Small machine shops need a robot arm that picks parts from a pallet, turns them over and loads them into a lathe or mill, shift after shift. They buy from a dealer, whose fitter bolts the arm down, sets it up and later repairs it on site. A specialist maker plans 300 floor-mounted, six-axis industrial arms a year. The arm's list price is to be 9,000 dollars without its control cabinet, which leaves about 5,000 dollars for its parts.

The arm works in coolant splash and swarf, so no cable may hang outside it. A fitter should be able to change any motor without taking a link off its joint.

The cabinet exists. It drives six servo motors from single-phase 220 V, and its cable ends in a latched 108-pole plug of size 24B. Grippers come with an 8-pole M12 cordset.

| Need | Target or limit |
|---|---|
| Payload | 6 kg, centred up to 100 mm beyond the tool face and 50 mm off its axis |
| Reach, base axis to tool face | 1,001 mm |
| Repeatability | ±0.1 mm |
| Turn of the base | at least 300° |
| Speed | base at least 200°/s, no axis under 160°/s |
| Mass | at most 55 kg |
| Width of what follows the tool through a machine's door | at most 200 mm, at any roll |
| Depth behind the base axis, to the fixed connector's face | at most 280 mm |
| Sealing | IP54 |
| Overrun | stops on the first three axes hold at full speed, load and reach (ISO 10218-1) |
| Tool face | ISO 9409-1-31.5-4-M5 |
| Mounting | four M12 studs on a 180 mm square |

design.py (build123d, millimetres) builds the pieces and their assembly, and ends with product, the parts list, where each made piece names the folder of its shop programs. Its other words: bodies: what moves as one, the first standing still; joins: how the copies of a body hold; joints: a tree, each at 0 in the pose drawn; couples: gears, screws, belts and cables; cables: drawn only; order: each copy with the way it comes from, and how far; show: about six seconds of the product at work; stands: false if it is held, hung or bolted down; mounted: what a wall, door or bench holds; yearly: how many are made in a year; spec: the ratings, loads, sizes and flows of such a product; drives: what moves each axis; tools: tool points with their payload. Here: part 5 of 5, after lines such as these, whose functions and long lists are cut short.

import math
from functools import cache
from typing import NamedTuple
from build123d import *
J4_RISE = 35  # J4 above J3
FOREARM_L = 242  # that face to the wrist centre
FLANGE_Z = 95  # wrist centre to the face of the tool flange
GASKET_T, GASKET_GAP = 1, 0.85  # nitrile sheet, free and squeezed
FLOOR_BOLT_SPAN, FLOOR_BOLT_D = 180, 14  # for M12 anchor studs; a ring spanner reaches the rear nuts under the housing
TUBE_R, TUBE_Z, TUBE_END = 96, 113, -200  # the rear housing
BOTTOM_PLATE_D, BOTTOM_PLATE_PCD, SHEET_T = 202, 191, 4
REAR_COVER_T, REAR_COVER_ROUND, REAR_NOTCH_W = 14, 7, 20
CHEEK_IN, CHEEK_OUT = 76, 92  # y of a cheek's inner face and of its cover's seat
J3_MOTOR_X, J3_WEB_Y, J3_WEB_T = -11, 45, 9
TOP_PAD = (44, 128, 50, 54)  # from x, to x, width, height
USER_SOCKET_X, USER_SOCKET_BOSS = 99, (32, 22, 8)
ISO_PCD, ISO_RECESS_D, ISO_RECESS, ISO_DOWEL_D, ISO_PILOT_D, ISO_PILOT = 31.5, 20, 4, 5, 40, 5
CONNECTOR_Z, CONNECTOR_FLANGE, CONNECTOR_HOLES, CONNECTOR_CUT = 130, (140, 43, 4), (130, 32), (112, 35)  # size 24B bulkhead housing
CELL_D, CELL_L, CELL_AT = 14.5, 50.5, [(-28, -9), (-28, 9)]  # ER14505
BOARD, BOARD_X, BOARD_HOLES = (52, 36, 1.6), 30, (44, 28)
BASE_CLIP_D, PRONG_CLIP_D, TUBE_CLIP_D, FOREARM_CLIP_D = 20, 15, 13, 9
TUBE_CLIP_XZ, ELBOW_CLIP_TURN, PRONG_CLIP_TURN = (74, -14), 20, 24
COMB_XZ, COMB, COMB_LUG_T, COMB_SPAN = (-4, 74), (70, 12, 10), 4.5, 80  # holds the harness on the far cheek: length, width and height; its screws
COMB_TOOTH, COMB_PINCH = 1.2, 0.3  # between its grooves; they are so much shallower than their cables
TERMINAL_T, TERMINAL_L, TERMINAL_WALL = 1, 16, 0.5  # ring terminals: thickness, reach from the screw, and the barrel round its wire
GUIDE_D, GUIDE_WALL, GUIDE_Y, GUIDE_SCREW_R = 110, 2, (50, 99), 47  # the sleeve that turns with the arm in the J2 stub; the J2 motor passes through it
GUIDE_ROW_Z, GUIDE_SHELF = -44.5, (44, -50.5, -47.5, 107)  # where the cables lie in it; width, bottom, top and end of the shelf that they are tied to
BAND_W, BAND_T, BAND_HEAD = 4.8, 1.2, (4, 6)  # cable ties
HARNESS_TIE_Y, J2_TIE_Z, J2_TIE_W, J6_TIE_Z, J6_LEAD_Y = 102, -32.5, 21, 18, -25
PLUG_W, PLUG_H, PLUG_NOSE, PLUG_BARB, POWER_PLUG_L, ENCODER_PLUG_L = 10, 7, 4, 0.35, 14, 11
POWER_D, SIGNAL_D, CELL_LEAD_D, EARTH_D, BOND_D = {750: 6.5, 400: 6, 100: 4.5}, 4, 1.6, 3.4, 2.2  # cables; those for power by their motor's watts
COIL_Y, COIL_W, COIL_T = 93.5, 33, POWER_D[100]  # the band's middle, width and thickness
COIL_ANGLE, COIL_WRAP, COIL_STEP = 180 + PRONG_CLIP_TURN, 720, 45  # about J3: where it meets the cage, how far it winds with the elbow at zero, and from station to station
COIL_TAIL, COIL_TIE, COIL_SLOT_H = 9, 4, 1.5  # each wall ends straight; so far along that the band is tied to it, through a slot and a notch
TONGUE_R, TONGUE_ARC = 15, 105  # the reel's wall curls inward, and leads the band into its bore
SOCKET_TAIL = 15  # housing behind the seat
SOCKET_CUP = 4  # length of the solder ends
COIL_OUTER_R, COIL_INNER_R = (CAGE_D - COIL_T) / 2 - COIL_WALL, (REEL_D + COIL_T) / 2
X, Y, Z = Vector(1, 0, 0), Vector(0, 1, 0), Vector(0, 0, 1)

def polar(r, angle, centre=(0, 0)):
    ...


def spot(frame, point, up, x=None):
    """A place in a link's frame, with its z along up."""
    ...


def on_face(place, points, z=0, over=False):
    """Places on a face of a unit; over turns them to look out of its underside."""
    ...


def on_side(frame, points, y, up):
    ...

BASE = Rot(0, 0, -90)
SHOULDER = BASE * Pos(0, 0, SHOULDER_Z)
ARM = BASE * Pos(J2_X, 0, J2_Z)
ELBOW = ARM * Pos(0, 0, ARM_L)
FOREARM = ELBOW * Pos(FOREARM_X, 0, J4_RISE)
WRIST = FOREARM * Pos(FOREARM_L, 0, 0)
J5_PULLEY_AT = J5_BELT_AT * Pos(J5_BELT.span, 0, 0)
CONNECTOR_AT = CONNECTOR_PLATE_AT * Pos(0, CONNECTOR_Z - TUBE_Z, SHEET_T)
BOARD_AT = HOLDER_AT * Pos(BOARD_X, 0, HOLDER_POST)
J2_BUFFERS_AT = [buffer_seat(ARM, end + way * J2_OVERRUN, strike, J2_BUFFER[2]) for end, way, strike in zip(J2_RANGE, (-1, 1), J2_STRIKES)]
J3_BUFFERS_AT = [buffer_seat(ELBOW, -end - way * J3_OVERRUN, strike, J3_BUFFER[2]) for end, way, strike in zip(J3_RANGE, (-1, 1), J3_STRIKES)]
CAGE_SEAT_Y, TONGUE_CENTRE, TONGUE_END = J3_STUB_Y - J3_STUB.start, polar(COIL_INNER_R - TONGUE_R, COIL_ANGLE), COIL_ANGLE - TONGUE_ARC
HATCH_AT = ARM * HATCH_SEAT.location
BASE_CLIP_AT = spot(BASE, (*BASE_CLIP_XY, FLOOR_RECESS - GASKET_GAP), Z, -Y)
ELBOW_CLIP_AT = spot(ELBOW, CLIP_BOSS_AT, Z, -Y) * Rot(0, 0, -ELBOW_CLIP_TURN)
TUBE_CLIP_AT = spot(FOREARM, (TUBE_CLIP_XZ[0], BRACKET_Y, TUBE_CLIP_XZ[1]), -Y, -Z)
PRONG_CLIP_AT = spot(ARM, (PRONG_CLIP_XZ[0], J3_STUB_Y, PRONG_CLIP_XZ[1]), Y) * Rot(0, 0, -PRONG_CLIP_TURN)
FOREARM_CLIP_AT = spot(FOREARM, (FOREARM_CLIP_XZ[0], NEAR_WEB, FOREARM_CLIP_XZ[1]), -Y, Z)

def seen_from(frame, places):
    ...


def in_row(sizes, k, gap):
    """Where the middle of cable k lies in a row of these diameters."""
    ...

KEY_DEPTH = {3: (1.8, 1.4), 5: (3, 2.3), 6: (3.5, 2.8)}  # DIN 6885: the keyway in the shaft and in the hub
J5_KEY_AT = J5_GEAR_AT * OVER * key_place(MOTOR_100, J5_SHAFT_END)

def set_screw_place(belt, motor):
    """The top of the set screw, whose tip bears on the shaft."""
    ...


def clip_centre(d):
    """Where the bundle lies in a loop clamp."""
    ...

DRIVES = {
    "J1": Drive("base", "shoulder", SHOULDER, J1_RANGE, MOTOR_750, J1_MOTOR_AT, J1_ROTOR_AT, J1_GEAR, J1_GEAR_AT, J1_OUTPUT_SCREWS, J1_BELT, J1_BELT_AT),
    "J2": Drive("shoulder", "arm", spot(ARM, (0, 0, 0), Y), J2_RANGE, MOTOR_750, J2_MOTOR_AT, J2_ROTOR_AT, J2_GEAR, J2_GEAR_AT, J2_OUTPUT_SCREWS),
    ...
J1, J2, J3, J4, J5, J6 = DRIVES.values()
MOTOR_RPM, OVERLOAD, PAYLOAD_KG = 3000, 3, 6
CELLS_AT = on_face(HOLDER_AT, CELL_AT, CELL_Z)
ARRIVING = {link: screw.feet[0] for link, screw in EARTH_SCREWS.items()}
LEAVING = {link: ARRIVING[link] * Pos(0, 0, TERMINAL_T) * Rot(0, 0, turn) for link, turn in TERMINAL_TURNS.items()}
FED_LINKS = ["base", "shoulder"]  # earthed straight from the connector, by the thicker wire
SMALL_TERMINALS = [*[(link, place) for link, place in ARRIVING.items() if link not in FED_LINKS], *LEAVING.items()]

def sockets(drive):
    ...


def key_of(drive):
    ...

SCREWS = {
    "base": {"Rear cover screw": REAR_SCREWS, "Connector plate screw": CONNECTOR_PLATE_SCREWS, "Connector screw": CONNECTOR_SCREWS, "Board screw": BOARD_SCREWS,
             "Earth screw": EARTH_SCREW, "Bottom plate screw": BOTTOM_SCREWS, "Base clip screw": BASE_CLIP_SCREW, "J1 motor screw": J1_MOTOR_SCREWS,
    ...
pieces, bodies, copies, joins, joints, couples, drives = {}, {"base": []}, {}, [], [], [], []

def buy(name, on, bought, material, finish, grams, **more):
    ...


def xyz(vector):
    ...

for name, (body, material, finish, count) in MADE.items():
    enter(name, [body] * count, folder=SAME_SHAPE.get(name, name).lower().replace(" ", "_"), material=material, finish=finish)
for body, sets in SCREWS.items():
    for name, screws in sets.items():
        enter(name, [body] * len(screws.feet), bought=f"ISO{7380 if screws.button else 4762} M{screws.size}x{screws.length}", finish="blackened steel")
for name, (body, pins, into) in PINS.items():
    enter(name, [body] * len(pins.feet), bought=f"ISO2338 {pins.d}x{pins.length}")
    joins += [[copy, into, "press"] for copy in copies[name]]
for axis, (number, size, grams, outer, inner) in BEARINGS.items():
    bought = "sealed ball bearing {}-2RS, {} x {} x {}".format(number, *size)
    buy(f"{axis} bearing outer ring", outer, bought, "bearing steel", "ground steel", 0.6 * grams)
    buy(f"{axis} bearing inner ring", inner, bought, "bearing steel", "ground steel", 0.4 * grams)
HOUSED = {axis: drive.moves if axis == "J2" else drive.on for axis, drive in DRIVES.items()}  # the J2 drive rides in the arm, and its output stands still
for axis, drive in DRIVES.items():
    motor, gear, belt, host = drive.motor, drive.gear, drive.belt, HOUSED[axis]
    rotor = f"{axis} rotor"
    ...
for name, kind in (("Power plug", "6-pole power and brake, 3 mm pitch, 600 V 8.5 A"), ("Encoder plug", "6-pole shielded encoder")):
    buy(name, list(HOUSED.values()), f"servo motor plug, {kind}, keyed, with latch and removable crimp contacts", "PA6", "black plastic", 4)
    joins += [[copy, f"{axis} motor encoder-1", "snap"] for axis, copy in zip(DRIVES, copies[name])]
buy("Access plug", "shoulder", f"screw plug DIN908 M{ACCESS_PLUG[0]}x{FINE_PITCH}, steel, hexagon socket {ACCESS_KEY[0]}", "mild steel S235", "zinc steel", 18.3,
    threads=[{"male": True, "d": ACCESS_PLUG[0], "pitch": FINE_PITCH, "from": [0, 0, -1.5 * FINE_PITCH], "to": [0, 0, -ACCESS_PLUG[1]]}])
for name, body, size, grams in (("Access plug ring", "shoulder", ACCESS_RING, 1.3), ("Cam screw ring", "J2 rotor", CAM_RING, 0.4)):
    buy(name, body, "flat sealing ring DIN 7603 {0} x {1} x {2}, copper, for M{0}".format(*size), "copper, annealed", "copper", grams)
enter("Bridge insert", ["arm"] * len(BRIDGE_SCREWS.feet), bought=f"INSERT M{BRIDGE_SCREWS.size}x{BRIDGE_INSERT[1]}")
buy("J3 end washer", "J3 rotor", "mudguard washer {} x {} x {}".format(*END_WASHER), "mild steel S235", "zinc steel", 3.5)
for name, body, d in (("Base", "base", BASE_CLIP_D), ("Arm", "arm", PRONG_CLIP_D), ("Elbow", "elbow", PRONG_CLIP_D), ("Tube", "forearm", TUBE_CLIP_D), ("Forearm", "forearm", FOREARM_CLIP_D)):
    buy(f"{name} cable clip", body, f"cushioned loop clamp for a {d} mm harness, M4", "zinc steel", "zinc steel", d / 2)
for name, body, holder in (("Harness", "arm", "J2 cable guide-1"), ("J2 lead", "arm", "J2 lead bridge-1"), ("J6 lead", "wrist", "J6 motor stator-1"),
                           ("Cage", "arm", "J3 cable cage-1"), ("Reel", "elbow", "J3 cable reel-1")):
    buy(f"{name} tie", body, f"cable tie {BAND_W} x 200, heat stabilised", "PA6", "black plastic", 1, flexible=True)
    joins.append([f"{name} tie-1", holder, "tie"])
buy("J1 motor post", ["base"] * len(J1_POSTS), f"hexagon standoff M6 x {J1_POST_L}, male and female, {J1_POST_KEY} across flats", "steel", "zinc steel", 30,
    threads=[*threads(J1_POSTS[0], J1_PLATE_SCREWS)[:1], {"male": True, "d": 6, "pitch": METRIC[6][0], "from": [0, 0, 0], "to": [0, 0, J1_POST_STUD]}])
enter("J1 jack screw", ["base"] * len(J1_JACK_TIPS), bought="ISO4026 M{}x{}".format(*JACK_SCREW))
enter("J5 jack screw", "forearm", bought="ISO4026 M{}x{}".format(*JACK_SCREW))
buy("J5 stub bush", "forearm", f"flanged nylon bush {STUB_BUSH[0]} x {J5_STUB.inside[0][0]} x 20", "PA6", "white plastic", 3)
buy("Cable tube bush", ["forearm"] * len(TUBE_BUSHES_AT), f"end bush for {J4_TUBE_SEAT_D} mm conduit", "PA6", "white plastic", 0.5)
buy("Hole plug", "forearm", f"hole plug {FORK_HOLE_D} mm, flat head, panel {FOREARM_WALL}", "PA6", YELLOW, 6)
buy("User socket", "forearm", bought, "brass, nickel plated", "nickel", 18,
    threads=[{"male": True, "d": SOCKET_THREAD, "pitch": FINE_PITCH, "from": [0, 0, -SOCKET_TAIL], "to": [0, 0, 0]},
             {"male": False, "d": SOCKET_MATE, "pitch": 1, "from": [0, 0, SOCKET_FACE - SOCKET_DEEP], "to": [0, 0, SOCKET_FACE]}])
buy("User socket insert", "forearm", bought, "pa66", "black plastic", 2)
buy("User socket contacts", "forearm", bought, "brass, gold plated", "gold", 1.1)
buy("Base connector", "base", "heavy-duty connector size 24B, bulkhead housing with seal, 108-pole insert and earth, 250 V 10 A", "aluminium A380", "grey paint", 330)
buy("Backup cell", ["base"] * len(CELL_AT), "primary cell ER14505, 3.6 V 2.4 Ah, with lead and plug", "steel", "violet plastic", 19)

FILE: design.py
buy("Earth terminal", FED_LINKS, "crimp ring terminal M4, toothed, 2.5-4 mm2", "copper, tinned", "tin", 1)
buy("Small earth terminal", [link for link, _ in SMALL_TERMINALS], "crimp ring terminal M4, toothed, 0.5-1.5 mm2", "copper, tinned", "tin", 0.7)
joins += [["J2 bearing outer ring-1", "Arm cable half-1", "press"], ["J3 bearing outer ring-1", "Elbow housing-1", "press"],
          ["J4 bearing inner ring-1", "J4 input tube-1", "press"], ["J5 bearing inner ring-1", "J5 stub-1", "press"],
          ["J4 cable tube-1", "Forearm-1", "glue"], *[[bush, "J4 cable tube-1", "glue"] for bush in copies["Cable tube bush"]],
          ["J5 stub bush-1", "J5 stub-1", "glue"], *[[insert, "J2 cable guide-1", "press"] for insert in copies["Bridge insert"]],
          *[[buffer, other, "glue"] for buffer in copies["J1 buffer"] for other in ("J1 stop dog-1", "Shoulder-1")],
          *[[buffer, "Shoulder-1", "glue"] for buffer in copies["J2 buffer"]], *[[buffer, "Arm drive half-1", "glue"] for buffer in copies["J3 buffer"]],
          ["User socket insert-1", "User socket-1", "glue"], ["User socket contacts-1", "User socket insert-1", "glue"],  # potted by their maker
          ["Hole plug-1", "Forearm-1", "snap"], *[[cell, "Battery holder-1", "snap"] for cell in copies["Backup cell"]]]


# ================================================================ order of assembly
def world(way):
    """A direction or a move in the links' axes, as it lies in the product."""
    return xyz((BASE * Pos(way)).position)


def put(what, way=None, travel=40, **more):
    """One step: a piece's name stands for all its copies."""
    step = {"put": [copy for name in ([what] if isinstance(what, str) else what) for copy in copies.get(name, [name])], **more}
    return step if way is None else {**step, "from": world(way), "travel": travel}


def led(what, *moves):
    return put(what, path=[world(move) for move in moves])


def driven(*names, part=slice(None), further=5):
    """A step for each set of screws, along their axis."""
    sets = {name: screws for group in SCREWS.values() for name, screws in group.items()}
    return [{"put": copies[name][part], "from": xyz(sets[name].feet[part][0].z_axis.direction), "travel": sets[name].length + further} for name in names]


def driven_both_sides(*names):
    halves = {name: len(copies[name]) // 2 for name in names}
    return [step for name, half in halves.items() for part in (slice(half), slice(half, None)) for step in driven(name, part=part)]


def group(name, *steps):
    return {"group": name, "steps": list(steps)}


def along(place):
    """The direction of a place's z in the links' axes."""
    return (BASE.inverse() * place).z_axis.direction


def gear_unit(axis):
    return [f"{axis} {part}" for part in ("gear housing", "gear oil seal", "flexspline", "wave generator")]


def bearing(axis):
    return [f"{axis} bearing outer ring", f"{axis} bearing inner ring"]


def small_terminals(link, *moves):
    return [led(copy, *moves) for copy, (on, _) in zip(copies["Small earth terminal"], SMALL_TERMINALS) if on == link]


def pulley_steps(drive, place, pulley, set_screw):
    return [put(pulley, along(drive.rotor_at)), put(set_screw, along(place * set_screw_place(drive.belt, drive.motor)), 20)]


def motor_group(axis, *more):
    """A motor on the bench, with its plugs; if it drives a belt, with its plate, its key and its pulley too."""
    drive, number = DRIVES[axis], axis[1]
    shaft, key = along(drive.rotor_at), along(key_of(drive))
    steps = [put([f"{axis} motor {part}" for part in ("stator", "brake", "encoder", "rotor")]),
             put([f"Power plug-{number}", f"Encoder plug-{number}"], along(sockets(drive)[0]), 20)]
    if drive.belt:
        steps += [put(f"{axis} motor plate", shaft), *driven(f"{axis} motor screw"), put(f"{axis} motor key", key, 15),
                  *pulley_steps(drive, drive.belt_at, f"{axis} motor pulley", f"{axis} set screw-1")]
    return group(f"{axis} motor", *steps, *more)


def adapter_steps(axis, way, travel):
    shaft = along(DRIVES[axis].rotor_at)
    return [group(f"{axis} adapter", put(f"{axis} motor adapter"), put(f"{axis} shaft seal", -shaft), put(f"{axis} O-ring", shaft)), put(f"@{axis} adapter", way, travel)]


# J1's is laid over the motor's pulley on the bench; the gear's pulley, which has no flanges, comes up into its loop through the floor.
# The J2 motor goes in last and comes out alone, with the arm propped on both its bearings: covers, lead bridge, access plug, cam screw, four screws.
# The leads of J3, J4 and J6 have a service loop, so that each of these motors is plugged and unplugged outside its housing.
# The J3 stub goes in with its two threads upright. The cables are drawn through the reel and tied to its tongue; with the elbow at zero,
# the laced and greased band is then wound in and tied to the cage.
# The cables of the J4 tube are drawn through it with bare crimp contacts, which then click into their plugs in the open forearm.
# Every screw is set with thread locker; the J1 gear's seat, the open threads beside it, the arm's seam and the joints under the J2 output flange
# and the tool flange are closed with liquid gasket; not listed
ARM_STEPS = [
    put("Arm drive half"), put(gear_unit("J2")[:-1], Y, 120), *driven("J2 gear screw"),
    group("J3 gear", put(gear_unit("J3")), put("J3 gear pulley", -Y), *driven("J3 pulley screw")),
    put("@J3 gear", Y, 100), *driven("J3 gear screw"),
    *[led(f"J3 {name}-{k + 1}", along(place) * 12, Y * 120) for k, place in enumerate(J3_BUFFERS_AT) for name in ("buffer pin", "buffer")],
    group("elbow", put("Elbow housing"), put("J3 dowel", -Y, 60)), put("@elbow", Y, 100), *driven("J3 output screw"),
    *small_terminals("elbow", Y * 70), *driven("Elbow earth screw"), put(bearing("J3"), Y), put("Arm dowel", Y),
    group("cable half", put("Arm cable half"), put(bearing("J2"), Y), *driven("Prong blanking screw")), put("@cable half", Y, 120), *driven("Arm screw"),
    put("J3 stub", Y, 80), *driven("J3 stub screw"), put("Arm cable clip", Y, 60), *small_terminals("arm", Y * 22, -X * 5, Y * 40), *driven("Arm clip screw", "Arm earth screw", further=45),
    put("J3 cable reel", Y, 120), *driven("Reel screw with thread lock", further=120), put("J3 cable cage", Y, 60), *driven("Cage screw with thread lock", further=45),
    put("Reel tie", in_place="tied"), put("Cage tie", in_place="tied"),
    motor_group("J3", put("J3 end washer", -Y), *driven("J3 end screw")), put("@J3 motor", -Y, 180), put("J3 belt", in_place="wound"), *driven("J3 plate screw")]
ORDER = [
    put("Pedestal"), put("Earth terminal-1", -Z, 220), *driven("Earth screw"), led("J1 motor post", -Z * 20, X * 20, -Z * 200),
    put(gear_unit("J1"), Z, 100), *driven("J1 gear screw"),
    motor_group("J1", put("J1 jack block", Z), *driven("J1 jack block screw"), put("J1 jack screw", -X), put("J1 belt", in_place="wound")), put("@J1 motor", -X, 210),
    *driven("J1 plate screw", part=slice(2)), put("J1 gear pulley", -Z, 200), *driven("J1 pulley screw"), *driven("J1 plate screw", part=slice(2, None)),
    group("shoulder", put("Shoulder"), put("J1 dowel", -Z), put("J1 buffer", -Z), put("J1 stop dog", -Z), put("Cheek dowel", -Y),
          *[put(f"J2 buffer-{k + 1}", along(place)) for k, place in enumerate(J2_BUFFERS_AT)]), put("@shoulder", Z), *driven("J1 output screw"),
    put("J1 cable tube", Z, 300), *driven("J1 tube screw"), put("Shoulder lid gasket", Z, 250), put("Shoulder lid", Z, 250), *driven("Shoulder lid screw"),
    group("arm", *ARM_STEPS), put("@arm", Z, 200),
    put("J2 dowel", -Y), put("J2 wave generator", Y, 160), *adapter_steps("J2", Y, 160), *driven("J2 adapter screw"),
    put("J2 output flange", -Y, 60), *driven("J2 output screw", "J2 flange screw"),
    group("cable guide", put("J2 cable guide"), put("Bridge insert", Y, 15)), put("@cable guide", Y, 140), *driven("Cable guide screw", further=110),
    put("J2 stub", Y, 80), *driven("J2 stub screw"), put("Harness tie", in_place="tied"),
    motor_group("J2", put("J2 motor key", along(key_of(J2)), 15)), put("@J2 motor", Y, 170), *driven("J2 motor screw", further=110),
    put("Cam screw ring", -Y, 70), *driven("J2 cam screw", further=60), put("Access plug ring", -Y), put("Access plug", -Y),
    put("J2 lead bridge", Y), *driven("Bridge screw"), put("J2 lead tie", in_place="tied"),
    put("Earth terminal-2", Y), *small_terminals("shoulder", Y * 40), *driven("Shoulder earth screw"), put("Harness comb", Y), *driven("Comb screw"),
    group("J4 gear", put(gear_unit("J4")), put("J4 input tube", -X), *driven("J4 input screw"), put(bearing("J4"), -X)),
    put("@J4 gear", X, 160), *driven("J4 gear screw"),
    motor_group("J4"), put("@J4 motor", X, 270), put("J4 belt", in_place="wound"), *driven("J4 plate screw"),
    group("forearm", put("Forearm"), put("J4 dowel", -X), put("J4 cable tube", -X), put("Cable tube bush-1", X, 280), put("Cable tube bush-2", -X)),
    put("@forearm", X, 170), *driven("J4 output screw"), put("Hole plug", X, 140),
    group("wrist", put("Wrist body"), put("J5 dowel", Y)), put("@wrist", X, 120),
    group("J5 gear", put(gear_unit("J5")), put("J5 gear key", along(J5_KEY_AT), 15), *pulley_steps(J5, J5_PULLEY_AT, "J5 gear pulley", "J5 set screw-2")),
    put("@J5 gear", Y, 60), *driven("J5 gear screw", "J5 output screw"),
    group("J5 stub", put("J5 stub"), put(bearing("J5"), Y), put("J5 stub bush", -Y)), put("@J5 stub", -Y), *driven("J5 stub screw", "J5 stop screw"),
    motor_group("J5"), put("@J5 motor", Y, 130),
    group("jack", put("J5 jack block"), put("J5 jack screw", X)), put("@jack", Y), *driven("Jack block screw"), put("J5 belt", in_place="wound"), *driven("J5 plate screw"),
    motor_group("J6", *adapter_steps("J6", -Z, 50), *driven("J6 motor screw"),
                led("J6 motor key", along(key_of(J6)) * (KEY_DEPTH[J6.motor.key[0]][0] + 0.1), -Z * 40),
                put(gear_unit("J6"), -Z), *driven("J6 adapter screw", "J6 cam screw"), put("J6 lead tie", in_place="tied")),
    put("@J6 motor", -Z, 130), *driven("J6 gear screw"),
    group("tool flange", put("Tool flange"), put("J6 dowel", Z)), put("@tool flange", -Z), *driven("Tool flange screw"),
    put("Forearm cable clip", -Y), put("Tube cable clip", -Y), *small_terminals("forearm", -Y * 40), *driven("Forearm clip screw", "Tube clip screw", "Forearm earth screw"),
    put(["User socket", "User socket insert", "User socket contacts"], Z),
    group("bottom plate", put("Bottom plate"), put("Base cable clip", Z), *driven("Base clip screw")),
    put("Bottom gasket", -Z), put("@bottom plate", -Z), *driven("Bottom plate screw"),
    put("Rear gasket", -X), put("Rear cover", -X), *driven("Rear cover screw"),
    group("connector plate", put("Connector plate"), put("Base connector", -X), *driven("Connector screw"),
          put("Battery holder", X), put("Backup board", X), *driven("Board screw"), put("Backup cell", X)),
    put("Connector gasket", -X), put("@connector plate", -X), *driven("Connector plate screw"),
    put("Shoulder gasket-1", -Y), put("Near shoulder cover", -Y), put("Shoulder gasket-2", Y, 50), put("Far shoulder cover", Y, 50),
    *driven_both_sides("Shoulder cover long screw", "Shoulder cover middle screw", "Shoulder cover short screw"), *driven("Cover blanking screw"),
    put("Hatch gasket", along(HATCH_AT)), put("Belt hatch", along(HATCH_AT)), *driven("Belt hatch screw"),
    *[put(f"{name}-{k + 1}", way) for k, way in enumerate((-Y, Y)) for name in ("Elbow gasket", "Elbow cover", "Forearm gasket", "Forearm cover")],
    *driven_both_sides("Elbow cover screw", "Forearm cover screw"),
    put("Front cover gasket", X, 140), put("Elbow front cover", X, 140), *driven("Front cover screw", further=130),
    led("Elbow cable clip", Z * 12, Vector(3, -8, 8), Vector(0, -3, 6), Z * 50), *driven("Elbow clip screw", further=50),
    put("Elbow lid gasket", Z), put("Elbow lid", Z), *driven("Elbow lid screw")]


# ================================================================ harness
class Station(NamedTuple):
    """A place on the harness's way, in a link's frame. Where flat is given, the cables lie side by side along it."""
    body: str
    point: tuple
    heading: tuple
    flat: tuple = None
    combed: bool = False  # each lies in its groove, against the cheek


FRAMES = {"base": BASE, "shoulder": SHOULDER, "arm": ARM, "elbow": ELBOW, "forearm": FOREARM, "wrist": WRIST}
INSERT_X = TUBE_END - 2 * GASKET_GAP - REAR_COVER_T - SHEET_T + 10  # the back of the connector's insert


def clipped(body, place, d, heading):
    x, z = clip_centre(d)
    return Station(body, tuple(seen_from(FRAMES[body], [place * Pos(x, 0, z)])[0].position), heading)


def banded(body, point, heading):
    """A station of the band at J3; point and heading are x and z about that axis."""
    return Station(body, tuple(seen_from(FRAMES[body], on_side(ELBOW, [point], COIL_Y, Y))[0].position), (heading[0], 0, heading[1]), -Y)


def coil():
    """From the cage's tie inward to the reel's. The turns between them lie free; the outer goes with the arm and the inner with the elbow."""
    fall, inward = COIL_OUTER_R - COIL_INNER_R, COIL_ANGLE - 90
    stations = [banded("arm", polar(-COIL_TAIL, inward, polar(COIL_OUTER_R, COIL_ANGLE)), polar(1, inward))]
    for turn in range(0, COIL_WRAP + 1, COIL_STEP):
        left, angle = 1 - turn / COIL_WRAP, COIL_ANGLE - turn
        r, slope = COIL_INNER_R + fall * left ** 2, 2 * fall * left / math.radians(COIL_WRAP)
        stations.append(banded("arm" if left > 0.5 else "elbow", polar(r, angle), polar(-slope / r, angle, polar(1, angle - 90))))
    for left, run in ((2 / 3, 0), (1 / 3, 0), (0, 0), (0, COIL_TIE + BAND_W / 2)):
        angle = TONGUE_END + left * TONGUE_ARC
        stations.append(banded("elbow", polar(run, angle - 90, polar(TONGUE_R, angle, TONGUE_CENTRE)), polar(1, angle - 90)))
    return stations


# the trunk, in lengths; between them the cables of one axis leave it, or an earth wire leaves or joins it. It is held on both sides of every joint.
TRUNK = {
    "J1": [Station("base", (INSERT_X, 0, CONNECTOR_Z), (1, 0, 0), Y)],
    # the loop behind the J1 motor lets the connector plate come out, to be wired and to have its cells changed
    "shoulder": [Station("base", (-167, -36, 105), (0.4, -1, -0.9)), Station("base", (-149, -31, 54), (-0.2, 1, -0.6)),
                 Station("base", (-148, 22, 56), (0.3, 1, 0.4)), Station("base", (-106, 55, 68), (1, 0.4, 0.2)),
                 Station("base", (-58, 62, 48), (1, -0.1, -0.8)), clipped("base", BASE_CLIP_AT, BASE_CLIP_D, (1, 0, 0)),
                 Station("base", (42, 20, 28), (0, -1, 0.35)), Station("base", (18, -8, 58), (-0.6, 0, 0.8)), Station("base", (0, 0, 110), (0, 0, 1)),
                 Station("shoulder", (0, 0, 10), (0, 0, 1)), Station("shoulder", (-2, 17, 35), (-0.2, 1, 0.5)), Station("shoulder", (-3, 59, 33), (0.1, 1.2, -0.2), X)],
    "window": [Station("shoulder", (-3, 87, 43), (-0.3, 1, 1.1), X)],
    "J2": [Station("shoulder", (COMB_XZ[0], CHEEK_OUT, COMB_XZ[1] + way * COMB[1] / 2), (0, 0, 1), X, True) for way in (-1, 1)],
    # The bow under the far cover is the slack of J2. From comb to tie it is 180 long; with the arm on either buffer its cables need 144 to 169.
    "J3": [Station("shoulder", (-16, 104, 114), (-0.4, -0.1, 0.8), (1.2, 0.2, 0.1)), Station("shoulder", (-20, 108, 134), (0.2, 0.5, 1.1), (1.2, 0.3, 0)),
           Station("shoulder", (9, 133, 166), (1.1, 0.3, -0.1), (1.3, 0, -0.2)), Station("shoulder", (31, 133, 152), (0.6, -0.5, -1), (1.4, 0.1, -0.2)),
           Station("shoulder", (34, 122, 141), (-0.2, -1.1, -0.7), (1.2, 0.1, -0.1)),
           Station("arm", (0, HARNESS_TIE_Y, GUIDE_ROW_Z), (0, -1, 0), X), Station("arm", (0, GUIDE_Y[0], GUIDE_ROW_Z), (0, -1, 0), X),
           Station("arm", (-49, 16, -42), (-1, -0.5, 0.7)), Station("arm", (-65, 21, 1), (-0.1, 0.2, 0.9)), Station("arm", (-54, 26, 40), (0.1, 0.2, 1.4))],
    "arm": [Station("arm", (-35, 50, 184), (-0.25, 0.2, 1)), Station("arm", (-46, 58, 240), (0, 0.2, 1)), Station("arm", (-37.5, 68, 266.5), (0.65, 0.3, 0.75))],
    # The coil under the far elbow cover is the slack of J3: it closes on the reel as the forearm goes down, and opens into the cage as it goes up. No cable twists.
    "elbow": [clipped("arm", PRONG_CLIP_AT, PRONG_CLIP_D, Z.rotate(Axis.Y, -PRONG_CLIP_TURN)), *coil(),
              Station("elbow", (14, 85, 8), (0.6, -0.7, -0.6), -Y), Station("elbow", (-5, 34, -10), (-0.5, -0.8, 0.6))],
    "J4": [Station("elbow", (1, 23, 35), (0.7, 0.4, 0.8)), clipped("elbow", ELBOW_CLIP_AT, PRONG_CLIP_D, (*polar(1, -ELBOW_CLIP_TURN), 0))],
    "J5": [Station("elbow", (62, 1, J4_RISE + 1), (1.1, -0.5, -0.3)), Station("elbow", (88, 0, J4_RISE), (1, 0, 0)), Station("forearm", (16, 0, 0), (1, 0, 0)),
           clipped("forearm", TUBE_CLIP_AT, TUBE_CLIP_D, (1, 0, 0))],
    # the coil under the near black cover winds and unwinds with J5, and is the J6 motor's service loop
    "J6": [Station("forearm", (125, -55, 0), (1, -0.05, 0), Z), clipped("forearm", FOREARM_CLIP_AT, FOREARM_CLIP_D, (1, 0, 0)),
           Station("forearm", (213, -60, -15), (1, -0.1, -0.8), Y), Station("forearm", (242, -61, -27), (1, 0, 0), Y), Station("forearm", (272, -60.5, 3), (0, 0, 1), Y),
           Station("forearm", (257, -63, 24), (-1, -0.2, 0), Y), Station("forearm", (FOREARM_L, -63, 8), (0, 0.5, -1), X), Station("wrist", (0, -43, -2), (0, 1, 0), X),
           Station("wrist", (0, J6_LEAD_Y, J6_TIE_Z), (0, 0, 1), X)]}
# From the trunk to a motor's plugs: power and encoder cable side by side. Those of J2 are 187 and 192 long from comb to tie, and need 182 and 164
# with the arm on a buffer; those of J1, J3 and J4 lie in a service loop.
BRANCHES = {"J1": [Station("base", (-176, -62, 120), (0.4, -1, -0.6), (1, 0.4, 0)), Station("base", (-168, -70, 62), (0, 0.5, -1), X),
                   Station("base", (-156, -24, 28), (0.4, 1, 0), (1, -0.4, 0))],
            "J2": [Station("shoulder", (-51, 96, 113), (-0.6, -0.1, 0.9), (0.9, -0.1, 0.2)), Station("shoulder", (-53, 100, 140), (0.5, 0.5, 1), (1, 1, -1)),
                   Station("shoulder", (-39, 113, 149), (1, 0.8, -0.1), (-0.2, 0.4, -0.9)), Station("shoulder", (-21, 123, 133), (0.6, 0, -1.1), (-0.7, -0.3, -1)),
                   Station("shoulder", (1, 121, 120), (0.8, -0.1, 0), (-0.1, -0.3, -1.1)), Station("shoulder", (20, 118, 129), (0.8, -0.2, 1), (1, -0.3, -0.8)),
                   Station("arm", (0, 117, J2_TIE_Z), (0, 0, 1), X)],
            "J3": [Station("arm", (-33, 23, 107), (-0.1, -1, 0.7), X), Station("arm", (-20, -18, 122), (0.1, -1, 0.7), X), Station("arm", (J3_MOTOR_X, -40, 157), (0.2, 0.2, 1), X),
                   Station("arm", (-3, -6, 185), (-0.1, 0.9, 0.4), X), Station("arm", (-9, 45, 183), (0, 1, 0.4), X)],
            "J4": [Station("elbow", (62, 22, 11), (-0.1, 0.2, -1.2), -Y), Station("elbow", (17, 24, -27), (-1.1, 0, 0.1), -Y),
                   Station("elbow", (-25, 20, -20), (-1, 0, -0.6), -Y)],
            "J5": [], "J6": [Station("wrist", (0, -30, 37), (0, 0, 1), X)]}
USER_BRANCH = [Station("forearm", (91, -37, 4), (0.6, 1.1, 0.6)), Station("forearm", (96, -15, 16), (0.2, 1, 0.5)),
               Station("forearm", (USER_SOCKET_X, 0, TOP_PAD[3] - SOCKET_TAIL - SOCKET_CUP), (0, 0, 1))]
# each link's earth wire: the length of the trunk that it joins, its way to that from the link before, and its way to its own terminal
EARTH_WIRES = {"shoulder": ("J1", [], [Station("shoulder", (17, 87, 43), (0.5, 1, 0.5))]),
               "arm": ("J2", [], [Station("arm", (0, 78, 300), (1, 0, 0.5))]),
               "elbow": ("elbow", [Station("arm", (28, 71, 333), (-0.3, 0.2, -1)), Station("arm", (4, 74, 314), (-1, 0.1, 0))], [Station("elbow", (-30, 16, 0), (-0.3, -1, 0))]),
               "forearm": ("J4", [Station("elbow", (-20, 11, 21), (0.1, 0.9, 0.4))], [Station("forearm", (102, -46, -14), (0, 0, -1))])}


def bundled(sizes, k):
    """Where cable k lies in a round bundle: in a ring, which from seven cables on goes round the last ones."""
    ring = sizes[:len(sizes) - max(len(sizes) - 9, len(sizes) > 6)]
    if k >= len(ring):
        return bundled(sizes[len(ring):], k - len(ring))
    return polar(0.17 * sum(ring) + 0.3, 360 * (sum(ring[:k]) + sizes[k] / 2) / sum(ring)) if len(ring) > 1 else (0, 0)


def laid(station, sizes, k):
    """Where cable k of those with these diameters passes a station: side by side, or in a bundle."""
    frame, heading = FRAMES[station.body], Vector(station.heading).normalized()
    if station.combed:
        shift = station.flat * in_row(sizes, k, COMB_TOOTH) + Y * (sizes[k] - COMB_PINCH) / 2
    elif station.flat:
        shift = Vector(station.flat).normalized() * in_row(sizes, k, 0) * 1.04
    else:
        u, v = bundled(sizes, k)
        across = heading.cross(Vector(1, 1, -1)).normalized()
        shift = across * u + heading.cross(across) * v
    return [station.body, xyz((frame * Pos(Vector(station.point) + shift)).position), world(heading)]


def ending(body, place):
    """The end of a cable that runs into a plug at this place."""
    return [body, xyz(place.position), xyz(-place.z_axis.direction)]


def starting(body, place):
    return [body, xyz(place.position), xyz(place.z_axis.direction)]


def barrel(place, wire):
    """The mouth of the ring terminal at this place."""
    return spot(place, (0, -TERMINAL_L, wire / 2 + TERMINAL_WALL), -Y)


def harness():
    """Each run is its first and last length of the trunk, its diameter, its colour, its way to the trunk, and its way from there."""
    runs, lengths, before = [], list(TRUNK), None
    for axis, drive in DRIVES.items():
        pair = [POWER_D[drive.motor.watts], SIGNAL_D]
        for k, colour in enumerate(("orange", "green")):
            plug = ending(HOUSED[axis], sockets(drive)[k] * Pos(0, 0, PLUG_H))
            way = [laid(station, [PLUG_W + 1.5] * 2 if station is BRANCHES[axis][-1] else pair, k) for station in BRANCHES[axis]]
            runs.append(("J1", axis, pair[k], colour, [], [*way, plug]))
    runs.insert(-2, ("J1", "J5", SIGNAL_D, "grey", [], [laid(station, [SIGNAL_D], 0) for station in USER_BRANCH]))
    for link, (first, start, end) in EARTH_WIRES.items():
        d = BOND_D if before else EARTH_D
        start, end = ([laid(station, [d], 0) for station in way] for way in (start, end))
        leaving = [starting(before, barrel(LEAVING[before], d))] if before else []
        runs.append((first, link if link in TRUNK else "J5", d, "yellow", leaving + start, [*end, ending(link, barrel(ARRIVING[link], d))]))
        before = link
    cables = []
    for run in runs:
        _, _, d, colour, start, end = run
        through = []
        for n, length in enumerate(lengths):
            present = [other for other in runs if lengths.index(other[0]) <= n <= lengths.index(other[1])]
            if run in present:
                through += [laid(station, [other[2] for other in present], present.index(run)) for station in TRUNK[length]]
        cables.append({"d": d, "finish": f"{colour} plastic", "through": start + through + end})
    return cables


def lead(d, finish, start, end, *stations):
    """A short lead in the base, from one plug or terminal to another."""
    return {"d": d, "finish": finish, "through": [starting("base", start), *[laid(station, [d], 0) for station in stations], ending("base", end)]}


BOARD_INPUTS_AT, BOARD_OUTPUTS_AT = [(-19, -5), (-19, 5)], [(x, y) for y in (-11, 11) for x in (-9, 1, 11)]
BOARD_PLUG_H = BOARD[2] + 6
CELL_LEADS = [lead(CELL_LEAD_D, "red plastic", spot(cell, (CELL_L / 2, 0, 5), Z), plug) for cell, plug in zip(CELLS_AT, on_face(BOARD_AT, BOARD_INPUTS_AT, BOARD_PLUG_H))]
BACKUP_LEADS = [lead(CELL_LEAD_D, "red plastic", plug, spot(CONNECTOR_AT, (-6 * k, 0, -10), -Z)) for k, plug in enumerate(on_face(BOARD_AT, BOARD_OUTPUTS_AT, BOARD_PLUG_H))]
EARTH_LEAD = lead(EARTH_D, "yellow plastic", barrel(ARRIVING["base"], EARTH_D), spot(CONNECTOR_AT, (50, 12, -10), -Z),
                  Station("base", (40, -72, 170), (0, 0.2, -1)), Station("base", (-20, -66, 120), (-1, 0, 0)),
                  Station("base", (-110, -64, 128), (-1, 0.1, 0.6)), Station("base", (-158, -46, 174), (-1, 0.1, 0)))

product = {
    "name": "Six-axis handling arm, 6 kg, 1,001 mm",
    "yearly": 300,
    "pieces": pieces, "bodies": bodies, "joins": joins, "joints": joints, "couples": couples, "drives": drives,
    # the payload's centre may lie 100 mm beyond the flange
    "tools": [{"on": "Tool flange-1", "at": xyz((WRIST * Pos(0, 0, -FLANGE_Z)).position), "payload_kg": PAYLOAD_KG}],
    # Supply: the cabinet, which is not part of the arm, feeds everything through the base connector (108 poles, 250 V, 10 A each).
    #     80 poles are used: 24 for phases, 6 for the motors' earth cores, 12 for brakes, 24 for encoders, 6 for their screens and 8 for the user.
    #   Motor rails: six servo drives on single-phase 220 V, 2.5 kVA in all. J1 and J2 4.4 A (13 A for 3 s, two poles a phase), J3 2.8 A (8.4 A),
    #     J4 to J6 1.1 A (3.3 A). Each orange cable carries U, V, W and earth (0.75, 0.5 and 0.3 mm2) and the brake's pair (0.25 mm2) to the motor's power plug.
    #     The cores are thin-wall ETFE, 1.5, 1.3 and 1 mm across, in an unscreened 0.7 mm PUR jacket; 13 A for 3 s warms core or contact by under 10 K.
    #   Brake rail: 24 V, 2.5 A, with an output for each brake (0.45 A on J1 and J2, 0.35 A on J3, 0.25 A on J4 to J6). The brakes are spring-applied.
    #   Encoder rail: 5 V, 0.15 A from each drive. Each green cable carries it, the data pair and the backup pair to the motor's encoder plug.
    #   Backup rail: 3.6 V, 0.6 mA from two cells, each through a 100 mA fuse and a diode on the backup board; a red twin lead joins each encoder cable at the insert.
    #   User rail: 24 V, 2 A and six signals, by the grey cable to the socket on the forearm.
    #   Earth: the insert's two earth contacts are wired (2.5 mm2) to a screw of their own in the pedestal and in the shoulder, on bare metal, and a 1.5 mm2 wire
    #     runs on from there to such a screw in arm, elbow and forearm; each end has a ring terminal of its wire's size.
    #     The wrist is bonded to the J6 motor's earth core through the gear's bare faces and a passivated adapter.
    #   Stop: the two-channel circuit of cabinet, pendant and fence door takes the torque off all six drives and opens the brake rail.
    "cables": [*harness(), *CELL_LEADS, *BACKUP_LEADS, EARTH_LEAD],
    "order": ORDER,
    "show": [{"move": {"J1": -50, "J2": 55, "J3": 10, "J5": 45}, "seconds": 1.3},
             {"move": {"J2": 72, "J3": 14, "J5": 58, "J6": 90}, "seconds": 0.6},
             {"move": {"J2": 10, "J3": 10, "J5": 0}, "seconds": 0.9},
             {"move": {"J1": 125, "J2": -10, "J3": -15, "J4": 90, "J5": 45, "J6": -90}, "seconds": 1.5},
             {"move": {"J2": 35, "J3": 35, "J4": 180, "J5": 90}, "seconds": 0.8},
             {"move": {axis: 0 for axis in DRIVES}, "seconds": 1.5}],
    "stands": False, "mounted": ["Pedestal-1"],
    "spec": {"grams": 50000, "volts": 220, "watts": sum(drive.motor.watts for drive in DRIVES.values()),
             "mates": [["Tool flange-1", f"PCD {ISO_PCD}"], ["Pedestal-1", f"holes {FLOOR_BOLT_SPAN}"]]}}
